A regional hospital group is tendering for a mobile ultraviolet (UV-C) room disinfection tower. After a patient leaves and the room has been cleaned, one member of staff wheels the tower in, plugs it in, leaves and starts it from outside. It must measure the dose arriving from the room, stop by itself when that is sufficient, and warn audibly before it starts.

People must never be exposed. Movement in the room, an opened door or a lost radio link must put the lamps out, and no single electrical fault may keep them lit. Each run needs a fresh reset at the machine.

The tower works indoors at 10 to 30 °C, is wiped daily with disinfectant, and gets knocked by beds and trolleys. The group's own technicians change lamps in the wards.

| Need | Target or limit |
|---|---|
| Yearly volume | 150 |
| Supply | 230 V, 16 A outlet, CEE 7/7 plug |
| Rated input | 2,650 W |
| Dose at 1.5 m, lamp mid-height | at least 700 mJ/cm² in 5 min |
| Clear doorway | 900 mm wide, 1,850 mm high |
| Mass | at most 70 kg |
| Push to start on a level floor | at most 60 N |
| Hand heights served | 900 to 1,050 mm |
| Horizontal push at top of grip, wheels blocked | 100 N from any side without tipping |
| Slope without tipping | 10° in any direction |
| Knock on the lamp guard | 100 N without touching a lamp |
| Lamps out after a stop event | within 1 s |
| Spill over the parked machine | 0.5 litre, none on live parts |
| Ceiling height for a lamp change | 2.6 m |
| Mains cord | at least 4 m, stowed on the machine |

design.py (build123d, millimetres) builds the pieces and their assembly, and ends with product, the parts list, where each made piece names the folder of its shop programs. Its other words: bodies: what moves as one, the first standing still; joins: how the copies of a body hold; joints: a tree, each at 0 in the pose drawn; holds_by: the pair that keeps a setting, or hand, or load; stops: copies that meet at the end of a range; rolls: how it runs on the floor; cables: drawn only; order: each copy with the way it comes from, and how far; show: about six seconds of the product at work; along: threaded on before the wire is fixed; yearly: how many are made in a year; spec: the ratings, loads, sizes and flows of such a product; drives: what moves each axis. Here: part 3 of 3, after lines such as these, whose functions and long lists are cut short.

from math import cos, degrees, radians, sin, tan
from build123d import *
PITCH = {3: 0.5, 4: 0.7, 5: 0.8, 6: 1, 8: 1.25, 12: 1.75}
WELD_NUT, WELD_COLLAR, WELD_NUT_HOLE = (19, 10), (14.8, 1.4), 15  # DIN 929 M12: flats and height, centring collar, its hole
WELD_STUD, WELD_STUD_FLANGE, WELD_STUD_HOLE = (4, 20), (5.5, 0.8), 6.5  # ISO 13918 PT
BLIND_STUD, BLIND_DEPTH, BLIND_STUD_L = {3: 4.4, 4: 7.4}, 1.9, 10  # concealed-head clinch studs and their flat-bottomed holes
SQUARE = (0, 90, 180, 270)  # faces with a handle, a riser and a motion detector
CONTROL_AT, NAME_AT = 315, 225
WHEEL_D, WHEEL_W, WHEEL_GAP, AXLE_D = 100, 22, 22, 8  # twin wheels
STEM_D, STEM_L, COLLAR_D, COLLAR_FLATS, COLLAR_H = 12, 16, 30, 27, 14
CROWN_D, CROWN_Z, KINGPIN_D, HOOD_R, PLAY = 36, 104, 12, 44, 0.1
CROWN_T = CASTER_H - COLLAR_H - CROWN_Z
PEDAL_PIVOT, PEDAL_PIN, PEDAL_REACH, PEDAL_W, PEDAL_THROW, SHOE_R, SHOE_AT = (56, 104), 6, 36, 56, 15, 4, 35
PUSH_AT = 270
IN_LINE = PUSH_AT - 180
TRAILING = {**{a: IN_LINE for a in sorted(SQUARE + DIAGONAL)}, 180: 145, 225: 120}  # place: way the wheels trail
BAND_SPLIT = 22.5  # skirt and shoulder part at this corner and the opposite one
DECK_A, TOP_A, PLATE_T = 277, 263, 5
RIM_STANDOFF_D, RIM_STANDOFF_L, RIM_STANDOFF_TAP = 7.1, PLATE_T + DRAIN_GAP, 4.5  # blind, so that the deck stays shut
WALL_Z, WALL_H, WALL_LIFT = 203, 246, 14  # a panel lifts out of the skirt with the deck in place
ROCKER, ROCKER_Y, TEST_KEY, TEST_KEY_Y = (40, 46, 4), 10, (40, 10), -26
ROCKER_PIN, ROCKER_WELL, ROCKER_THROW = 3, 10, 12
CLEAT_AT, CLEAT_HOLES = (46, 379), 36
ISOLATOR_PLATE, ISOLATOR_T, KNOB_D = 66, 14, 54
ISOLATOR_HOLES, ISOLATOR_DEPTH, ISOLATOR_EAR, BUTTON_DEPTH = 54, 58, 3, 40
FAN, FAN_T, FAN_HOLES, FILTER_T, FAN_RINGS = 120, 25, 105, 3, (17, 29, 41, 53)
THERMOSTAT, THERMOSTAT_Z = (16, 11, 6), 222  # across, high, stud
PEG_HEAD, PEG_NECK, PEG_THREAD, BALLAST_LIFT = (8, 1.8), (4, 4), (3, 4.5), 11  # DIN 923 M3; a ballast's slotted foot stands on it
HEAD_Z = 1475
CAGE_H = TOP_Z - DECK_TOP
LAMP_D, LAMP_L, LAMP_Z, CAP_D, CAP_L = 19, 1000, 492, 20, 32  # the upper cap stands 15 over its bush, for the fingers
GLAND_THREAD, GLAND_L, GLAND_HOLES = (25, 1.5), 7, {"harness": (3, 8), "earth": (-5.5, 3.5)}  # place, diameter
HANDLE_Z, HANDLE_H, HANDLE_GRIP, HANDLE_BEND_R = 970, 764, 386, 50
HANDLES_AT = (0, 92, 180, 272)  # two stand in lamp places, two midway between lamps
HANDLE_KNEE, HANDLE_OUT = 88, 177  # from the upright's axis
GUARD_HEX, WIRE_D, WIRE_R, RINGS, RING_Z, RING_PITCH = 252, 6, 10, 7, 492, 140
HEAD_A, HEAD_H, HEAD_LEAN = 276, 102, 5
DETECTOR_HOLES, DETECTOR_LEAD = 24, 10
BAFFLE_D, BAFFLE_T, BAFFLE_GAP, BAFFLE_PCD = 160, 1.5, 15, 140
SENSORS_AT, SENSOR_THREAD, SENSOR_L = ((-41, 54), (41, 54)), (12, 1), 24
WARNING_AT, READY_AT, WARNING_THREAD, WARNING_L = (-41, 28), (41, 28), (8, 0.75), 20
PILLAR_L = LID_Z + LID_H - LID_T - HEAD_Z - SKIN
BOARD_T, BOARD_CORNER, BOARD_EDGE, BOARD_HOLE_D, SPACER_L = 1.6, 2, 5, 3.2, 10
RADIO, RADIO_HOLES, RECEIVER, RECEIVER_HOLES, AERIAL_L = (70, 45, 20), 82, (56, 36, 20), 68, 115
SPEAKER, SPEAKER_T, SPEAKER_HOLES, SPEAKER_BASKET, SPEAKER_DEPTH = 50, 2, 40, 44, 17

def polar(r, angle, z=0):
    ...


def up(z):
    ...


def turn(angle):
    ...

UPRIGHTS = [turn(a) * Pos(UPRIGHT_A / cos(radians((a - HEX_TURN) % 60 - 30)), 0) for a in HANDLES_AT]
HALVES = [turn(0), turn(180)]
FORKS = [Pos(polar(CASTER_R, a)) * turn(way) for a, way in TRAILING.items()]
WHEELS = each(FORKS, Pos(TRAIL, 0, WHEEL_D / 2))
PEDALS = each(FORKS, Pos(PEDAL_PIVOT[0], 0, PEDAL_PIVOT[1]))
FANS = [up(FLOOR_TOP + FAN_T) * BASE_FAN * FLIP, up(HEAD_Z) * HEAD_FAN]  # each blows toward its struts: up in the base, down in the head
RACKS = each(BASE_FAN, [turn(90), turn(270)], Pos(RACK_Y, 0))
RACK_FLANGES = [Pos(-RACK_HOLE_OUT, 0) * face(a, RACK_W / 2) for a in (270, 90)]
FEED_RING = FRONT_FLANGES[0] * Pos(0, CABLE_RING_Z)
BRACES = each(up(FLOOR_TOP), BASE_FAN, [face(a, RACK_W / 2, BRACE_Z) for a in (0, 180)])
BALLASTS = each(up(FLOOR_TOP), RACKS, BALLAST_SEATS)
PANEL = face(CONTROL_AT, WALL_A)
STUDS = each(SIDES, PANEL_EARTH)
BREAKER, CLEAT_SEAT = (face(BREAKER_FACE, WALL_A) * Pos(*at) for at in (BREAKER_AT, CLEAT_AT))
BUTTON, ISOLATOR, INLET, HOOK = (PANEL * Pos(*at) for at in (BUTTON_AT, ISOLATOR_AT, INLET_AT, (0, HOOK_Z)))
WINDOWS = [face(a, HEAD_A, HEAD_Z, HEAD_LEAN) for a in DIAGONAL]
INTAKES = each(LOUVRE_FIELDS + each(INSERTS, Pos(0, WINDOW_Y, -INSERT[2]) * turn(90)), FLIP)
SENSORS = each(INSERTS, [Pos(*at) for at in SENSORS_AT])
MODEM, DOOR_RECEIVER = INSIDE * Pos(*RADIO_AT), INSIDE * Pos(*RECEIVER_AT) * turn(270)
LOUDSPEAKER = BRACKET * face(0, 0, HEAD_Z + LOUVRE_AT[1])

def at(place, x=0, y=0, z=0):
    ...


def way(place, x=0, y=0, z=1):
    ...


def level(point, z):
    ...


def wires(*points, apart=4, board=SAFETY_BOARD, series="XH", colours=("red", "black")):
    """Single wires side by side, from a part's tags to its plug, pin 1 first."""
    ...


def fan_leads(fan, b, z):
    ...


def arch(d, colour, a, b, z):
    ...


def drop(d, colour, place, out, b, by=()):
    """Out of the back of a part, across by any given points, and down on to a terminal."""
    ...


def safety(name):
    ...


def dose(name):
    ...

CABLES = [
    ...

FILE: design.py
    *(drop(3.5, "black", place * up(-SENSOR_L), 30, dose(f"sensor {n + 1}")) for n, place in enumerate(SENSORS)),
    *wires(at(LOUDSPEAKER, z=-SPEAKER_DEPTH), at(LOUDSPEAKER, z=-SPEAKER_DEPTH - 25), level(safety("speaker"), at(LOUDSPEAKER).Z), safety("speaker"), apart=14, series="PH"),
    *fan_leads(FANS[1], safety("fan"), HEAD_Z + 45),
    arch(4, "grey", safety("link"), dose("link"), HEAD_Z + 45),
    arch(4, "grey", dose("radio"), at(MODEM, 20, 0, HEAD_Z + RADIO[2]), HEAD_Z + 45),
    arch(4.5, "grey", safety("door"), at(DOOR_RECEIVER, 16, 0, HEAD_Z + RECEIVER[2]), HEAD_Z + 100),
]

# ---- The product
def named(piece, count, first=1):
    return [f"{piece}-{n}" for n in range(first, first + count)]


def made(name, material, finish, **more):
    return {name: {"folder": name.lower().replace(" ", "_"), "material": material, "finish": finish, **more}}


def bought(what, finish, grams, **more):
    return {"bought": what, "finish": finish, "grams": grams, **more}


def thread(male, d, z0, z1, x=0, pitch=None):
    return {"male": male, "d": d, "pitch": pitch or PITCH[d], "from": [x, 0, z0], "to": [x, 0, z1]}


def put(names, source=(0, 0, 1), travel=40):
    return {"put": [names] if isinstance(names, str) else names, "from": list(source), "travel": travel}


def unit(name, first, *steps):
    return {"group": name, "steps": [{"put": [first] if isinstance(first, str) else first}, *steps]}


ALUMINIUM, STEEL, STAINLESS = "aluminium 5052-H32", "mild steel S235", "stainless steel 304"
PALE, DARK, SLATE = "#c9ccc6 paint", "#6d7278 paint", "#50555c paint"
CASTER = "twin-wheel swivel castor, 100 mm antistatic polyurethane, ball races, total lock of wheels and swivel, stem M12 x 16, 80 kg"
SWITCH = "rotary isolator switch, 2 poles, 230 V 25 A, padlockable, with detent"
BLOWER = "axial fan 120 x 25 with brushless motor and tacho output, 24 V 4 W"
CORD_SET = "cord set 230 V 16 A: locking connector with cord clamp, 5 m H07RN-F 3G2.5"
RCBO = "panel residual-current circuit breaker, 2 poles 230 V C16 30 mA, sealed rocker switch with detent, test key and rear clamp"
BELOW, PANEL_OUT, PANEL_IN = (0, 0, -1), way(PANEL), -way(PANEL)

PIECES = {
    **made("Floor plate", STEEL, "dark grey paint"),
    **made("Riser", STEEL, "dark grey paint"),
    **made("Weight", STEEL, "dark grey paint"),
    **made("Skirt", ALUMINIUM, PALE),
    **made("Side panel", ALUMINIUM, DARK),
    **made("Control panel", ALUMINIUM, PALE),
    **made("Shoulder", ALUMINIUM, PALE),
    **made("Name plate", ALUMINIUM, DARK),
    **made("Search notice", ALUMINIUM, "#e6c619 paint"),
    **made("Cord hook", STAINLESS, "polished stainless steel"),
    **made("Hook backing", STAINLESS, "stainless steel"),
    **made("Ballast rack", ALUMINIUM, "aluminium"),
    **made("Rack brace", ALUMINIUM, "aluminium"),
    **made("Deck", ALUMINIUM, "polished aluminium"),
    **made("Top plate", ALUMINIUM, "polished aluminium"),
    **made("Post", "aluminium 6063-T6", "polished aluminium"),
    **made("Post flange", ALUMINIUM, "polished aluminium"),
    **made("Upright", STAINLESS, "polished stainless steel"),
    **made("Upright foot", STAINLESS, "polished stainless steel"),
    **made("Crush sleeve", STAINLESS, "polished stainless steel"),
    **made("Handle", STAINLESS, "polished stainless steel"),
    **made("Handle saddle", STAINLESS, "stainless steel"),
    **made("Guard rod", STAINLESS, "polished stainless steel"),
    **made("Guard ring", STAINLESS, "polished stainless steel"),
    **made("Lamp bush", "silicone", "white plastic"),
    **made("Guide bush", "silicone", "white plastic"),
    **made("Lamp retainer", "stainless spring steel 301", "stainless steel", flexible=True),
    **made("Head shell", ALUMINIUM, PALE),
    **made("Detector niche", ALUMINIUM, SLATE),
    **made("Sensor insert", ALUMINIUM, "black anodised aluminium"),
    **made("Cap", "ABS V0", PALE),
    **made("Speaker bracket", ALUMINIUM, "aluminium"),
    **made("Safety board", "FR4", "green plastic"),
    **made("Dose board", "FR4", "green plastic"),
    **made("Fan baffle", ALUMINIUM, "black anodised aluminium"),
    **made("Intake filter", "foam", "black rubber"),
    "Caster stem": bought(CASTER, "zinc steel", 120, material="steel", threads=[thread(True, STEM_D, 0, STEM_L)]),
    "Caster nut": bought("hexagon weld nut DIN 929 M12", "dark grey paint", 14, material="steel", threads=[thread(False, STEM_D, -WELD_COLLAR[1], WELD_NUT[1])]),
    "Caster fork": bought(CASTER, "#3c3f44 plastic", 170, material="PA6-GF30"),
    "Caster wheel": bought(CASTER, "#5a5f66 plastic", 240, material="polyurethane"),
    "Brake pedal": bought(CASTER, "#44474c plastic", 30, material="PA6-GF30"),
    "Fan filter": bought("fan filter 120 mm, mesh in a frame of magnet strip", "black plastic", 15, material="ferrite magnet"),
    "Fan guard": bought("finger guard 120 mm", "black plastic", 15, material="PA6"),
    "Fan frame": bought(BLOWER, "black plastic", 100, material="PBT-GF30 V0"),
    "Fan impeller": bought(BLOWER, "black plastic", 50, material="PBT-GF30 V0"),
    "DIN rail": bought("top-hat rail EN 60715 35 x 7.5, 270 long", "zinc steel", 95, material="steel"),
    "Power supply": bought("rail power supply 230 V to 24 V 60 W", "#39608f plastic", 300),
    "Control terminals": bought("rail terminal block, 8 double tiers with earth", "grey plastic", 70),
    "Panel socket": bought("pluggable rail terminal block, 2 poles 400 V 24 A", "grey plastic", 50),
    "Panel plug": bought("keyed latching plug for a rail terminal block, 2 poles 400 V 24 A", "grey plastic", 15, material="PA6 V0"),
    "Contactor": bought("contactor 25 A with mirror contact, coil 24 V 4 W with suppressor", "dark grey plastic", 330),
    "Distribution block": bought("rail distribution terminal block L, N, PE, 24 A", "grey plastic", 60),
    "Rail stop": bought("snap-on end bracket for a top-hat rail", "grey plastic", 6, material="PA6 V0"),
    "Cable ring": bought("cable guide ring 72 x 28", "black plastic", 8, material="PA6 V0"),
    "Cable cleat": bought("cable cleat for 7 mm, with two M4 inserts", "black plastic", 14, material="PA6 V0", threads=[thread(False, 4, 0, 8, k * CLEAT_HOLES / 2) for k in (-1, 1)]),
    "Edge guard": bought("clip-on edge guard for 3 mm sheet, 170 long", "black plastic", 5, material="PA6 V0"),
    "Wall seal": bought("self-adhesive closed-cell EPDM foam tape 10 x 5", "dark grey rubber", 4, material="foam"),
    "Rim seal": bought("self-adhesive closed-cell silicone foam tape 4 x 4", "light grey rubber", 3, material="foam"),
    "Cap seal": bought("self-adhesive closed-cell EPDM foam tape 3 x 1.5", "dark grey rubber", 2, material="foam"),
    "Rim standoff": bought("blind self-clinching standoff M4 x 8", "stainless steel", 2, material=STAINLESS, threads=[thread(False, 4, 0, -RIM_STANDOFF_TAP)]),
    **{name: bought(f"concealed-head self-clinching stud M{d} x {BLIND_STUD_L}", "stainless steel", grams, material=STAINLESS, threads=[thread(True, d, 0, BLIND_STUD_L)])
       for name, d, grams in (("Socket stud", 3, 0.7), ("Deck earth stud", 4, 1.5))},
    "Cage earth stud": bought("weld stud ISO 13918 PT M4 x 20", "stainless steel", 1.8, material=STAINLESS, threads=[thread(True, 4, 0, WELD_STUD[1])]),
    "Cage earth washer": bought("thick washer DIN 7349 M4", "stainless steel", 1.2, material=STAINLESS),
    "Deck washer": bought("sealing washer M6, stainless with bonded EPDM ring", "stainless steel", 1, material=STAINLESS),
    "Cap washer": bought("sealing washer M4, stainless with bonded EPDM ring", "stainless steel", 0.7, material=STAINLESS),
    "Hook washer": bought("large washer ISO 7093 M5", "stainless steel", 1.2, material=STAINLESS),
    "Ballast peg": bought("slotted shoulder screw DIN 923 M3 x 4", "zinc steel", 1, material="steel", threads=[thread(True, 3, 0, -PEG_THREAD[1])]),
    "Thermostat": bought("bimetal thermostat with M4 stud, opens at 65 C, 24 V 3 A", "aluminium", 8, threads=[thread(True, 4, 0, -THERMOSTAT[2])]),
    **{name: bought("toothed lock washer DIN 6798 A 4.3", "zinc steel", 0.2, material="steel") for name in ("Cover washer", "Lug washer")},
    "Cable gland": bought("cable gland M25 x 1.5 with two-hole insert", "grey plastic", 18, material="PA6 V0", threads=[thread(True, GLAND_THREAD[0], 0, -GLAND_L, pitch=GLAND_THREAD[1])]),
    "Mains filter": bought("mains filter 250 V 16 A", "zinc steel", 230),
    "Earth lug": bought("earth ring terminal M4, 2.5 mm2", "brass", 2, material="copper"),
    "Lamp ballast": bought("electronic preheat ballast with inrush limiter, twin 1.8 A outputs, 230 V, loss 25 W", "aluminium", 950, material="aluminium"),
    "Isolator switch": bought(SWITCH, "dark grey plastic", 130),
    "Isolator plate": bought(SWITCH, "#e6c619 plastic", 40, threads=[thread(False, 4, 0, 8, k * ISOLATOR_HOLES / 2) for k in (-1, 1)]),
    "Isolator knob": bought(SWITCH, "#4a1c22 plastic", 35),
    "Reset button": bought("push button switch 22 mm, 24 V, with ring nut and plug-in contacts", "black plastic", 22, threads=[thread(True, 22, 0, -14, pitch=1)]),
    "Button nut": bought("ring nut M22 x 1", "black plastic", 3, threads=[thread(False, 22, 0, 4, pitch=1)]),
    "Button plug": bought("keyed latching plug, 2 poles 24 V", "white plastic", 2, material="PA6 V0"),
    "Circuit breaker": bought(RCBO, "#5d6268 plastic", 190),
    "Breaker rocker": bought(RCBO, "#6d7278 plastic", 8),
    "Breaker clamp": bought(RCBO, "black plastic", 8),
    "Mains inlet": bought("flanged locking mains inlet 250 V 16 A", "light grey plastic", 70, material="PA6 V0"),
    "Cord connector": bought(CORD_SET, "#dcded8 plastic", 90),
    "Cord grip": bought(CORD_SET, "black plastic", 30),
    "Mains plug": bought("mains plug CEE 7/7 16 A", "black plastic", 45),
    "Lamp socket": bought("ceramic four-pin socket G10q, through-panel", "white ceramic", 40, material="ceramic"),
    "UV lamp": bought("UV-C amalgam lamp 150 W, sleeved quartz tube 19 x 1000, G10q", "#e4fbff plastic", 150, material="glass"),
    "Motion detector": bought("PIR motion sensor 24 V 0.3 W, 180 degrees with look-down zone, two separate contacts that open on motion", "white plastic", 35, threads=[thread(False, 3, 0, 8, k * DETECTOR_HOLES / 2) for k in (-1, 1)]),
    "UV sensor": bought("UV-C sensor M12 x 1, SiC photodiode with amplifier, 5 V", "blackened steel", 18, threads=[thread(True, SENSOR_THREAD[0], 0, -SENSOR_L, pitch=SENSOR_THREAD[1])]),
    "Warning LED": bought("red panel LED M8 x 0.75, 24 V 0.5 W", "red plastic", 5, threads=[thread(True, WARNING_THREAD[0], 0, -WARNING_L, pitch=WARNING_THREAD[1])]),
    "Ready LED": bought("green panel LED M8 x 0.75, 24 V 0.5 W", "#17402a plastic", 5, threads=[thread(True, WARNING_THREAD[0], 0, -WARNING_L, pitch=WARNING_THREAD[1])]),
    "Radio modem": bought("serial radio modem 868 MHz with whip aerial, 5 V 0.5 W", "black plastic", 70),
    "Door receiver": bought("fail-safe radio receiver for door transmitter and stop key, with two independent relay contacts, 24 V 0.6 W", "black plastic", 60),
    "Speaker": bought("speaker 50 mm square, 50 ohm 0.5 W", "black plastic", 45),
    "Cap pillar": bought("hexagon spacer M4 x 140, male-female", "zinc steel", 60, material="steel", threads=[thread(True, 4, 0, -7), thread(False, 4, PILLAR_L, PILLAR_L - 10)]),
    "Baffle spacer": bought("hexagon spacer M3 x 15, male-female", "stainless steel", 3, material=STAINLESS, threads=[thread(True, 3, 0, -5), thread(False, 3, BAFFLE_GAP, BAFFLE_GAP - 6)]),
    "Board spacer": bought("hexagon spacer M3 x 10, male-female", "brass", 2, material="brass", threads=[thread(True, 3, 0, -5), thread(False, 3, SPACER_L, SPACER_L - 6)]),
    **{name: {"bought": size, "finish": "zinc steel"} for size, names in {
        "CLINCH M3": ["Inlet clinch nut", "Peg clinch nut"], "CLINCH M4": ["Wall clinch nut", "Flange clinch nut", "Ballast nut"], "CLINCH M6": ["Deck clinch nut"], "STUD M4x12": ["Earth stud"],
        "CLINCH M5": ["Rack clinch nut"], "STANDOFF M3x6": ["Wall rest"], "ISO10511 M3": ["Socket nut"], "ISO10511 M4": ["Earth nut", "Ring nut"],
        "ISO4032 M4": ["Cage earth nut"], "DIN137 M4": ["Earth washer"],
        "ISO4762 M3x6": ["Detector screw", "Niche screw", "Board screw", "Speaker screw", "Baffle screw"], "ISO4762 M3x8": ["Head screw"],
        "ISO4762 M4x6": ["Floor screw"], "ISO4762 M4x8": ["Earth screw", "Ballast screw"], "ISO4762 M4x10": ["Brace screw"], "ISO4762 M4x12": ["Isolator screw", "Ring screw"],
        "ISO4762 M4x35": ["Fan screw"], "ISO4762 M5x12": ["Flange screw", "Rack screw"], "ISO4762 M5x16": ["Hook screw"], "ISO4762 M6x12": ["Upright screw"],
        "ISO7380 M3x5": ["Retainer screw"], "ISO7380 M3x8": ["Inlet screw"], "ISO7380 M4x6": ["Insert screw", "Shoulder screw"], "ISO7380 M4x8": ["Skirt screw", "Wall screw", "Cleat screw"],
        "ISO7380 M4x10": ["Cap screw", "Weight screw"], "ISO7380 M6x16": ["Deck screw"], "ISO7380 M8x40": ["Handle screw"]}.items() for name in names},
}
SWITCHGEAR = ["Power supply-1", "Control terminals-1", "Panel socket-1", "Contactor-1", "Contactor-2", "Distribution block-1", *named("Rail stop", 2)]
WALL = ["Control panel-1", *named("Side panel", 3)]
DECK_CLINCHED = [*named("Socket stud", 32), "Deck earth stud-1", *named("Rim standoff", 8)]

# Caster stems, ballast pegs and the weight, deck, flange, upright, handle, hook, ballast and baffle screws go in with thread locker;
# guard rods, feet and post stand in sealant, and the rim standoffs get a bead of it after pressing
JOINS = [
    *([riser, "Floor plate-1", "weld"] for riser in named("Riser", 4)),  # MIG fillets along the legs and inside the back
    *([nut, "Floor plate-1", "weld"] for nut in named("Caster nut", 8)),  # projection welds
    *([f"Wall rest-{n + 1}", f"Riser-{n // 2 + 1}", "press"] for n in range(8)),
    *([f"Rack clinch nut-{n + 1}", f"Ballast rack-{n // 3 + 1}", "press"] for n in range(6)),
    *([nut, f"Ballast rack-{n + 1}", "press"] for n in range(2) for nut in named("Flange clinch nut", 4, 4 * n + 1) + [f"Flange clinch nut-{n + 9}"]),
    *([f"{nut}-{n + 1}", f"Ballast rack-{n // 4 + 1}", "press"] for nut in ("Ballast nut", "Peg clinch nut") for n in range(8)),
    *([clinched, "Deck-1", "press"] for clinched in DECK_CLINCHED),
    ["Cage earth stud-1", "Upright foot-7", "weld"],  # capacitor discharge
    ["Rim seal-1", "Deck-1", "glue"],
    ["Cap seal-1", "Cap-1", "glue"],
    *([pad, wall, "glue"] for pad, wall in zip(named("Intake filter", 12), 8 * ["Head shell-1"] + named("Sensor insert", 4))),  # peel-off tape round the slots
    *([f"Edge guard-{n}", f"Ballast rack-{n}", "clamp"] for n in (1, 2)),
    *([seal, panel, "glue"] for seal, panel in zip(named("Wall seal", 4), WALL)),
    ["Panel plug-1", "Panel socket-1", "snap"],
    ["Button plug-1", "Reset button-1", "snap"],
    ["Breaker clamp-1", "Circuit breaker-1", "clamp"],
    *([f"Deck clinch nut-{n + 1}", f"Riser-{n + 1}", "press"] for n in range(4)),
    *([f"Wall clinch nut-{n + 1}", f"Riser-{n // 4 + 1}", "press"] for n in range(16)),
    *([clinched, "Control panel-1", "press"] for clinched in named("Inlet clinch nut", 2)),
    *([stud, panel, "press"] for stud, panel in zip(named("Earth stud", 4), WALL)),
    ["Fan filter-1", "Floor plate-1", "magnet"],  # it peels off from below for cleaning
    *([module, "DIN rail-1", "snap"] for module in SWITCHGEAR),
    ["Cord connector-1", "Mains inlet-1", "press"],  # pushed on, then locked by a twist
    ["Name plate-1", "Shoulder-1", "glue"],
    ["Search notice-1", "Control panel-1", "glue"],
    *([flange, "Post-1", "weld"] for flange in named("Post flange", 2)),  # TIG
    *([f"{fitting}-{n + 1}", f"Upright-{n // 2 + 1}", "weld"] for fitting in ("Upright foot", "Crush sleeve") for n in range(8)),  # TIG
    *([f"Handle saddle-{n + 1}", f"Handle-{n // 2 + 1}", "weld"] for n in range(8)),  # TIG
    *([ring, rod, "weld"] for ring in named("Guard ring", RINGS) for rod in named("Guard rod", 6)),  # resistance welds; each ring is butt-welded shut first
    *([ring, upright, "weld"] for ring in named("Guard ring", RINGS) for upright in named("Upright", 4)),  # TIG, feet and rods held in a jig
    *([bush, "Deck-1", "snap"] for bush in named("Lamp bush", 16) + ["Guide bush-17"]),  # the last is the harness's grommet
    *([bush, "Top plate-1", "snap"] for bush in named("Guide bush", 16)),
]

ORDER = [
    # Chassis
    {"put": ["Floor plate-1"]},
    put(named("Caster nut", 8)),
    put(named("Riser", 4)),
    *({"put": [f"Deck clinch nut-{n + 1}"], "path": [[0, 0, -10], -polar(60, a)]} for n, a in enumerate(SQUARE)),
    *(put(named("Wall clinch nut", 4, 4 * n + 1) + named("Wall rest", 2, 2 * n + 1), -polar(1, a), 70) for n, a in enumerate(SQUARE)),
    *(put(skirt, way(half * turn(BAND_SPLIT), 0, -1, 0), 300) for skirt, half in zip(named("Skirt", 2), HALVES)),
    put(named("Cover washer", 8), BELOW),
    put(named("Skirt screw", 8), BELOW),
    put("Weight-1", BELOW),
    put(named("Weight screw", 4), BELOW),
    *(step for n in range(8) for step in (
        unit(f"caster {n + 1}", [f"{part}-{n + 1}" for part in ("Caster stem", "Caster fork", "Caster wheel", "Brake pedal")]),
        put(f"@caster {n + 1}", BELOW))),
    # Electrics
    put(["DIN rail-1", "Mains filter-1", *named("Lug washer", 5)]),
    put(named("Earth lug", 5)),
    put(["Fan frame-1", "Fan impeller-1"]),
    put(["Fan guard-1", *named("Earth washer", 5)]),
    put(named("Fan screw", 4) + named("Floor screw", 4) + named("Earth screw", 5)),
    put("Fan filter-1", BELOW),
    *(put(module) for module in SWITCHGEAR),
    *(unit(f"bare rack {n + 1}", f"Ballast rack-{n + 1}", put(named("Rack clinch nut", 3, 3 * n + 1)),
           *(put(named("Flange clinch nut", 2, 4 * n + 2 * k + 1), -way(rack * flange)) for k, flange in enumerate(RACK_FLANGES)),
           *(step for k in range(4 * n, 4 * n + 4) for step in (
               put([f"Ballast nut-{k + 1}", f"Peg clinch nut-{k + 1}"], -way(BALLASTS[k])), put(f"Ballast peg-{k + 1}", way(BALLASTS[k])))),
           put(f"Flange clinch nut-{n + 9}", PANEL_IN), put(f"Thermostat-{n + 1}", PANEL_OUT), put(f"Edge guard-{n + 1}")) for n, rack in enumerate(RACKS)),
    unit("rack with ring", "@bare rack 1", put("Cable ring-1", way(FEED_RING)), {"put": ["Ring screw-1"], "path": [way(FEED_RING, z=20), [0, 0, 40]]},
         put("Ring nut-1", -way(FEED_RING))),
    # In service a ballast is freed by its one screw, at the top, and lifted off its peg: an outer one behind its side panel,
    # an inner one behind the rear panel and rear brace.
    *(step for n in range(2) for step in (
        unit(f"rack {n + 1}", ("@rack with ring", "@bare rack 2")[n],
             *(step for k in range(4 * n, 4 * n + 4) for step in (
                 {"put": [f"Lamp ballast-{k + 1}"], "path": [[0, 0, BALLAST_LIFT], way(BALLASTS[k], z=54)]}, put(f"Ballast screw-{k + 1}", way(BALLASTS[k]))))),
        put(f"@rack {n + 1}", travel=350))),
    put(named("Rack screw", 6), BELOW, 15),
    *(step for n, brace in enumerate(BRACES) for step in (put(f"Rack brace-{n + 1}", way(brace), 250), put(named("Brace screw", 4, 4 * n + 1), way(brace)))),
    # Lamp cage
    unit("post", "Post-1", put("Post flange-1", BELOW), put("Post flange-2")),
    *(unit(f"upright {n + 1}", f"Upright-{n + 1}", put(named("Crush sleeve", 2, 2 * n + 1), -polar(1, a)),
           put(f"Upright foot-{2 * n + 1}", BELOW), put(f"Upright foot-{2 * n + 2}")) for n, a in enumerate(HANDLES_AT)),
    *(unit(f"handle {n + 1}", f"Handle-{n + 1}", put(named("Handle saddle", 2, 2 * n + 1), -polar(1, a))) for n, a in enumerate(HANDLES_AT)),
    unit("guard", "Guard ring-1", put(named("Guard rod", 6), travel=60), *(put(ring, travel=CAGE_H) for ring in named("Guard ring", RINGS - 1, 2)),
         *({"put": [f"@upright {n + 1}"], "path": [-polar(30, a), [0, 0, CAGE_H]]} for n, a in enumerate(HANDLES_AT)), put("Cage earth stud-1", BELOW)),
    unit("cage", "Deck-1",
         put(DECK_CLINCHED, BELOW),
         put(named("Lamp bush", 16) + ["Rim seal-1"]),
         put(named("Lamp socket", 16) + ["Guide bush-17"], BELOW),
         put(named("Socket nut", 32), BELOW),
         put("@post"),
         put("@guard", travel=CAGE_H + 50),
         put(named("Flange screw", 4) + named("Upright screw", 16)[::2] + ["Cage earth washer-1"], BELOW),
         put("Cage earth nut-1", BELOW),
         put(named("Lug washer", 2, 7), BELOW),
         put(named("Earth lug", 2, 11), BELOW),
         put(named("Earth nut", 2, 5), BELOW)),
    put("@cage", travel=80),
    put(named("Deck washer", 4), travel=20),
    put(named("Deck screw", 4), travel=20),
    *(step for n, a in enumerate(HANDLES_AT) for step in (put(f"@handle {n + 1}", polar(1, a), 60), put(named("Handle screw", 2, 2 * n + 1), -polar(1, a), 50))),
    # Covers of the base
    *(unit(f"panel {n + 1}", panel, put(f"Earth stud-{n + 1}", -way(stud)), put(f"Earth lug-{n + 7}", way(stud)),
           put(f"Earth nut-{n + 1}", way(stud)), put(f"Wall seal-{n + 1}", -way(stud)))
      for n, (panel, stud) in enumerate(zip(WALL, STUDS))),
    unit("controls", "@panel 1",
         put(named("Inlet clinch nut", 2), PANEL_IN),
         put(["Isolator plate-1", "Isolator knob-1", "Search notice-1"], PANEL_OUT),
         put(named("Hook washer", 2), PANEL_OUT),
         put(["Isolator switch-1", *named("Hook backing", 2)], PANEL_IN),
         put(["Reset button-1", "Mains inlet-1", "Cord hook-1"], PANEL_OUT, 60),
         put(named("Isolator screw", 2) + named("Hook screw", 2) + ["Button nut-1"], PANEL_IN, 70),
         put(named("Inlet screw", 2), PANEL_OUT),
         put(["Circuit breaker-1", "Breaker rocker-1"], way(BREAKER), 80),
         put(["Breaker clamp-1", "Cable cleat-1"], -way(BREAKER), 65),
         put(named("Cleat screw", 2), way(BREAKER)),
         put("Button plug-1", PANEL_IN, 20)),
    {"put": ["Panel plug-1"], "path": [[0, 0, 40], PANEL_OUT * 250]},
    *({"put": [panel], "path": [[0, 0, WALL_LIFT], way(stud, z=-150)]} for panel, stud in zip(("@controls", "@panel 2", "@panel 3", "@panel 4"), STUDS)),
    *(put(named("Wall screw", 4, 4 * n + 1), polar(1, a)) for n, a in enumerate(SQUARE)),
    *({"put": [shoulder], "path": [[0, 0, 70], way(half * turn(BAND_SPLIT), 0, -300, 0)]} for shoulder, half in zip(named("Shoulder", 2), HALVES)),
    put(named("Cover washer", 8, 9), travel=20),
    put(named("Shoulder screw", 8), travel=20),
    put("Name plate-1", polar(1, NAME_AT)),
    # Head
    unit("top plate", "Top plate-1", put(named("Baffle spacer", 3), BELOW), put("Fan baffle-1", BELOW), put(named("Baffle screw", 3), BELOW)),
    {"put": ["@top plate"], "path": [[0, 0, PLATE_T + 1], PANEL_IN * 18, [0, 0, 40]]},  # the baffle slips under the post's flange
    put(named("Upright screw", 16)[1::2] + named("Flange screw", 4, 5) + ["Cable gland-1"]),
    put(named("Guide bush", 16)),
    unit("head shell", "Head shell-1", *(step for n, window in enumerate(WINDOWS) for step in (
        put(f"Sensor insert-{n + 1}", -way(window)),
        put([f"Insert screw-{n + 1}", f"Warning LED-{n + 1}", f"Ready LED-{n + 1}", *named("UV sensor", 2, 2 * n + 1)], way(window)))),
         *(put(f"Intake filter-{n + 1}", way(intake)) for n, intake in enumerate(INTAKES))),
    put("@head shell"),
    put(named("Cap pillar", 8)),
    *(step for n, a in enumerate(SQUARE) for step in (
        unit(f"detector {n + 1}", f"Detector niche-{n + 1}", put(f"Motion detector-{n + 1}", polar(1, a)), put(named("Detector screw", 2, 2 * n + 1), -polar(1, a))),
        {"put": [f"@detector {n + 1}"], "path": [[0, 0, 8], -polar(12, a), [0, 0, 120]]})),
    put(named("Niche screw", 8), travel=15),
    unit("speaker", "Speaker bracket-1", put("Speaker-1", (1, 0, 0)), put(named("Speaker screw", 4), (1, 0, 0))),
    put("@speaker", travel=120),
    put(["Radio modem-1", "Door receiver-1", "Lug washer-6", *named("Board spacer", 8)]),
    put("Earth lug-6"),
    put(["Fan frame-2", "Fan impeller-2"]),
    put(["Fan guard-2", "Earth washer-6"]),
    put(["Safety board-1", "Dose board-1"]),
    put(named("Head screw", 6) + named("Fan screw", 4, 5) + named("Board screw", 8) + ["Earth screw-6"]),
    # Lamps, cap and cord
    # In service a lamp is lifted only until its pins clear the top ring (2.35 m over the floor); it then leans in its guide bush
    # and is let down outside the guard. At first fitting it goes straight in from above.
    put(named("UV lamp", 16), travel=LAMP_L + HEAD_H),
    put(named("Lamp retainer", 16)),
    put(named("Retainer screw", 16), travel=15),
    unit("cap", "Cap-1", put("Cap seal-1", BELOW)),
    put("@cap", travel=80),
    put(named("Cap washer", 8)),
    put(named("Cap screw", 8)),
    put(["Cord connector-1", "Cord grip-1"], PANEL_OUT, 80),
    put("Mains plug-1"),
]

PUSH, ROLL = polar(1, PUSH_AT), 400
OUT_OF_LINE = {f"swivel {n + 1}": IN_LINE - trailing for n, trailing in enumerate(TRAILING.values()) if trailing != IN_LINE}
SWIVELS, BRAKES = ([f"{joint} {n + 1}" for n in range(8)] for joint in ("swivel", "brake"))
TRODDEN = [brake for brake, a in zip(BRAKES, TRAILING) if abs(a - IN_LINE) <= 45]  # after a push, the three nearest pedals stand out from the skirt

product = {
    "name": "Mobile UV-C disinfection tower",
    "yearly": 150,
    "pieces": PIECES,
    "bodies": {
        "tower": ["Floor plate-1"],
        **{f"fork {n + 1}": [f"Caster fork-{n + 1}"] for n in range(8)},
        **{f"wheel {n + 1}": [f"Caster wheel-{n + 1}"] for n in range(8)},
        **{f"pedal {n + 1}": [f"Brake pedal-{n + 1}"] for n in range(8)},
        "knob": ["Isolator knob-1"], "rocker": ["Breaker rocker-1"], "base impeller": ["Fan impeller-1"], "head impeller": ["Fan impeller-2"],
    },
    "joins": JOINS,
    "joints": [
        *({"name": SWIVELS[n], "type": "hinge", "on": "tower", "moves": f"fork {n + 1}", "at": at(fork, z=CROWN_Z + CROWN_T / 2), "axis": [0, 0, 1]} for n, fork in enumerate(FORKS)),
        *({"name": f"axle {n + 1}", "type": "hinge", "on": f"fork {n + 1}", "moves": f"wheel {n + 1}", "at": at(wheel), "axis": way(wheel, 0, 1, 0)} for n, wheel in enumerate(WHEELS)),
        *({"name": BRAKES[n], "type": "hinge", "on": f"fork {n + 1}", "moves": f"pedal {n + 1}", "at": at(pedal), "axis": way(pedal, 0, 1, 0),
           "range": [0, PEDAL_THROW], "holds_by": [f"Brake pedal-{n + 1}", f"Caster fork-{n + 1}"]} for n, pedal in enumerate(PEDALS)),  # the swivel's lock is inside the hood
        {"name": "breaker", "type": "hinge", "on": "tower", "moves": "rocker", "at": at(BREAKER, y=ROCKER_Y), "axis": way(BREAKER, 1, 0, 0),
         "range": [0, ROCKER_THROW], "holds_by": ["Breaker rocker-1", "Circuit breaker-1"]},
        {"name": "isolator", "type": "hinge", "on": "tower", "moves": "knob", "at": at(ISOLATOR, z=ISOLATOR_T / 2), "axis": PANEL_OUT,
         "range": [0, 90], "holds_by": ["Isolator knob-1", "Isolator plate-1"]},  # the detent is in the switch behind the plate
        *({"name": f"{where} fan", "type": "hinge", "on": "tower", "moves": f"{where} impeller", "at": at(fan, z=FAN_T / 2), "axis": [0, 0, 1]} for where, fan in zip(("base", "head"), FANS)),
    ],
    "stops": [{"joint": BRAKES[n], "at": PEDAL_THROW, "between": [f"Brake pedal-{n + 1}", f"Caster wheel-{n + 1}"]} for n in range(8)],
    "drives": [{"joint": f"{where} fan", "by": [f"Fan frame-{n}", f"Fan impeller-{n}"], "rated": 0.008, "peak": 0.012, "speed": 15000} for n, where in ((1, "base"), (2, "head"))],
    "rolls": {"along": PUSH, "wheels": [[f"axle {n + 1}", f"Caster wheel-{n + 1}"] for n in range(8) if SWIVELS[n] not in OUT_OF_LINE]},
    "cables": CABLES,
    "order": ORDER,
    "show": [
        {"move": {**{name: OUT_OF_LINE.get(name, 0) + 180 for name in SWIVELS}, "isolator": 90}, "seconds": 0.8},
        {"move": {name: OUT_OF_LINE.get(name, 0) for name in SWIVELS}, "seconds": 0.8},
        {"move": {"roll": ROLL, **{name.replace("swivel", "axle"): -degrees(2 * ROLL / WHEEL_D) for name in OUT_OF_LINE}}, "seconds": 1.6},
        {"move": {name: PEDAL_THROW for name in TRODDEN}, "seconds": 0.5},
        {"move": {"isolator": 0}, "seconds": 0.5},
        {"light": True, "move": {"base fan": 1440, "head fan": 1440}, "seconds": 2.2, "steady": True},
    ],
    "spec": {
        "grams": 68000,
        "size": [None, None, 1654], "volts": 230, "watts": 2650,
        "loads": [{"on": "Handle-2", "newtons": 100, "way": PUSH, "at": at(UPRIGHTS[1], HANDLE_OUT, 0, HANDLE_Z + HANDLE_GRIP / 2)}],
    },
}
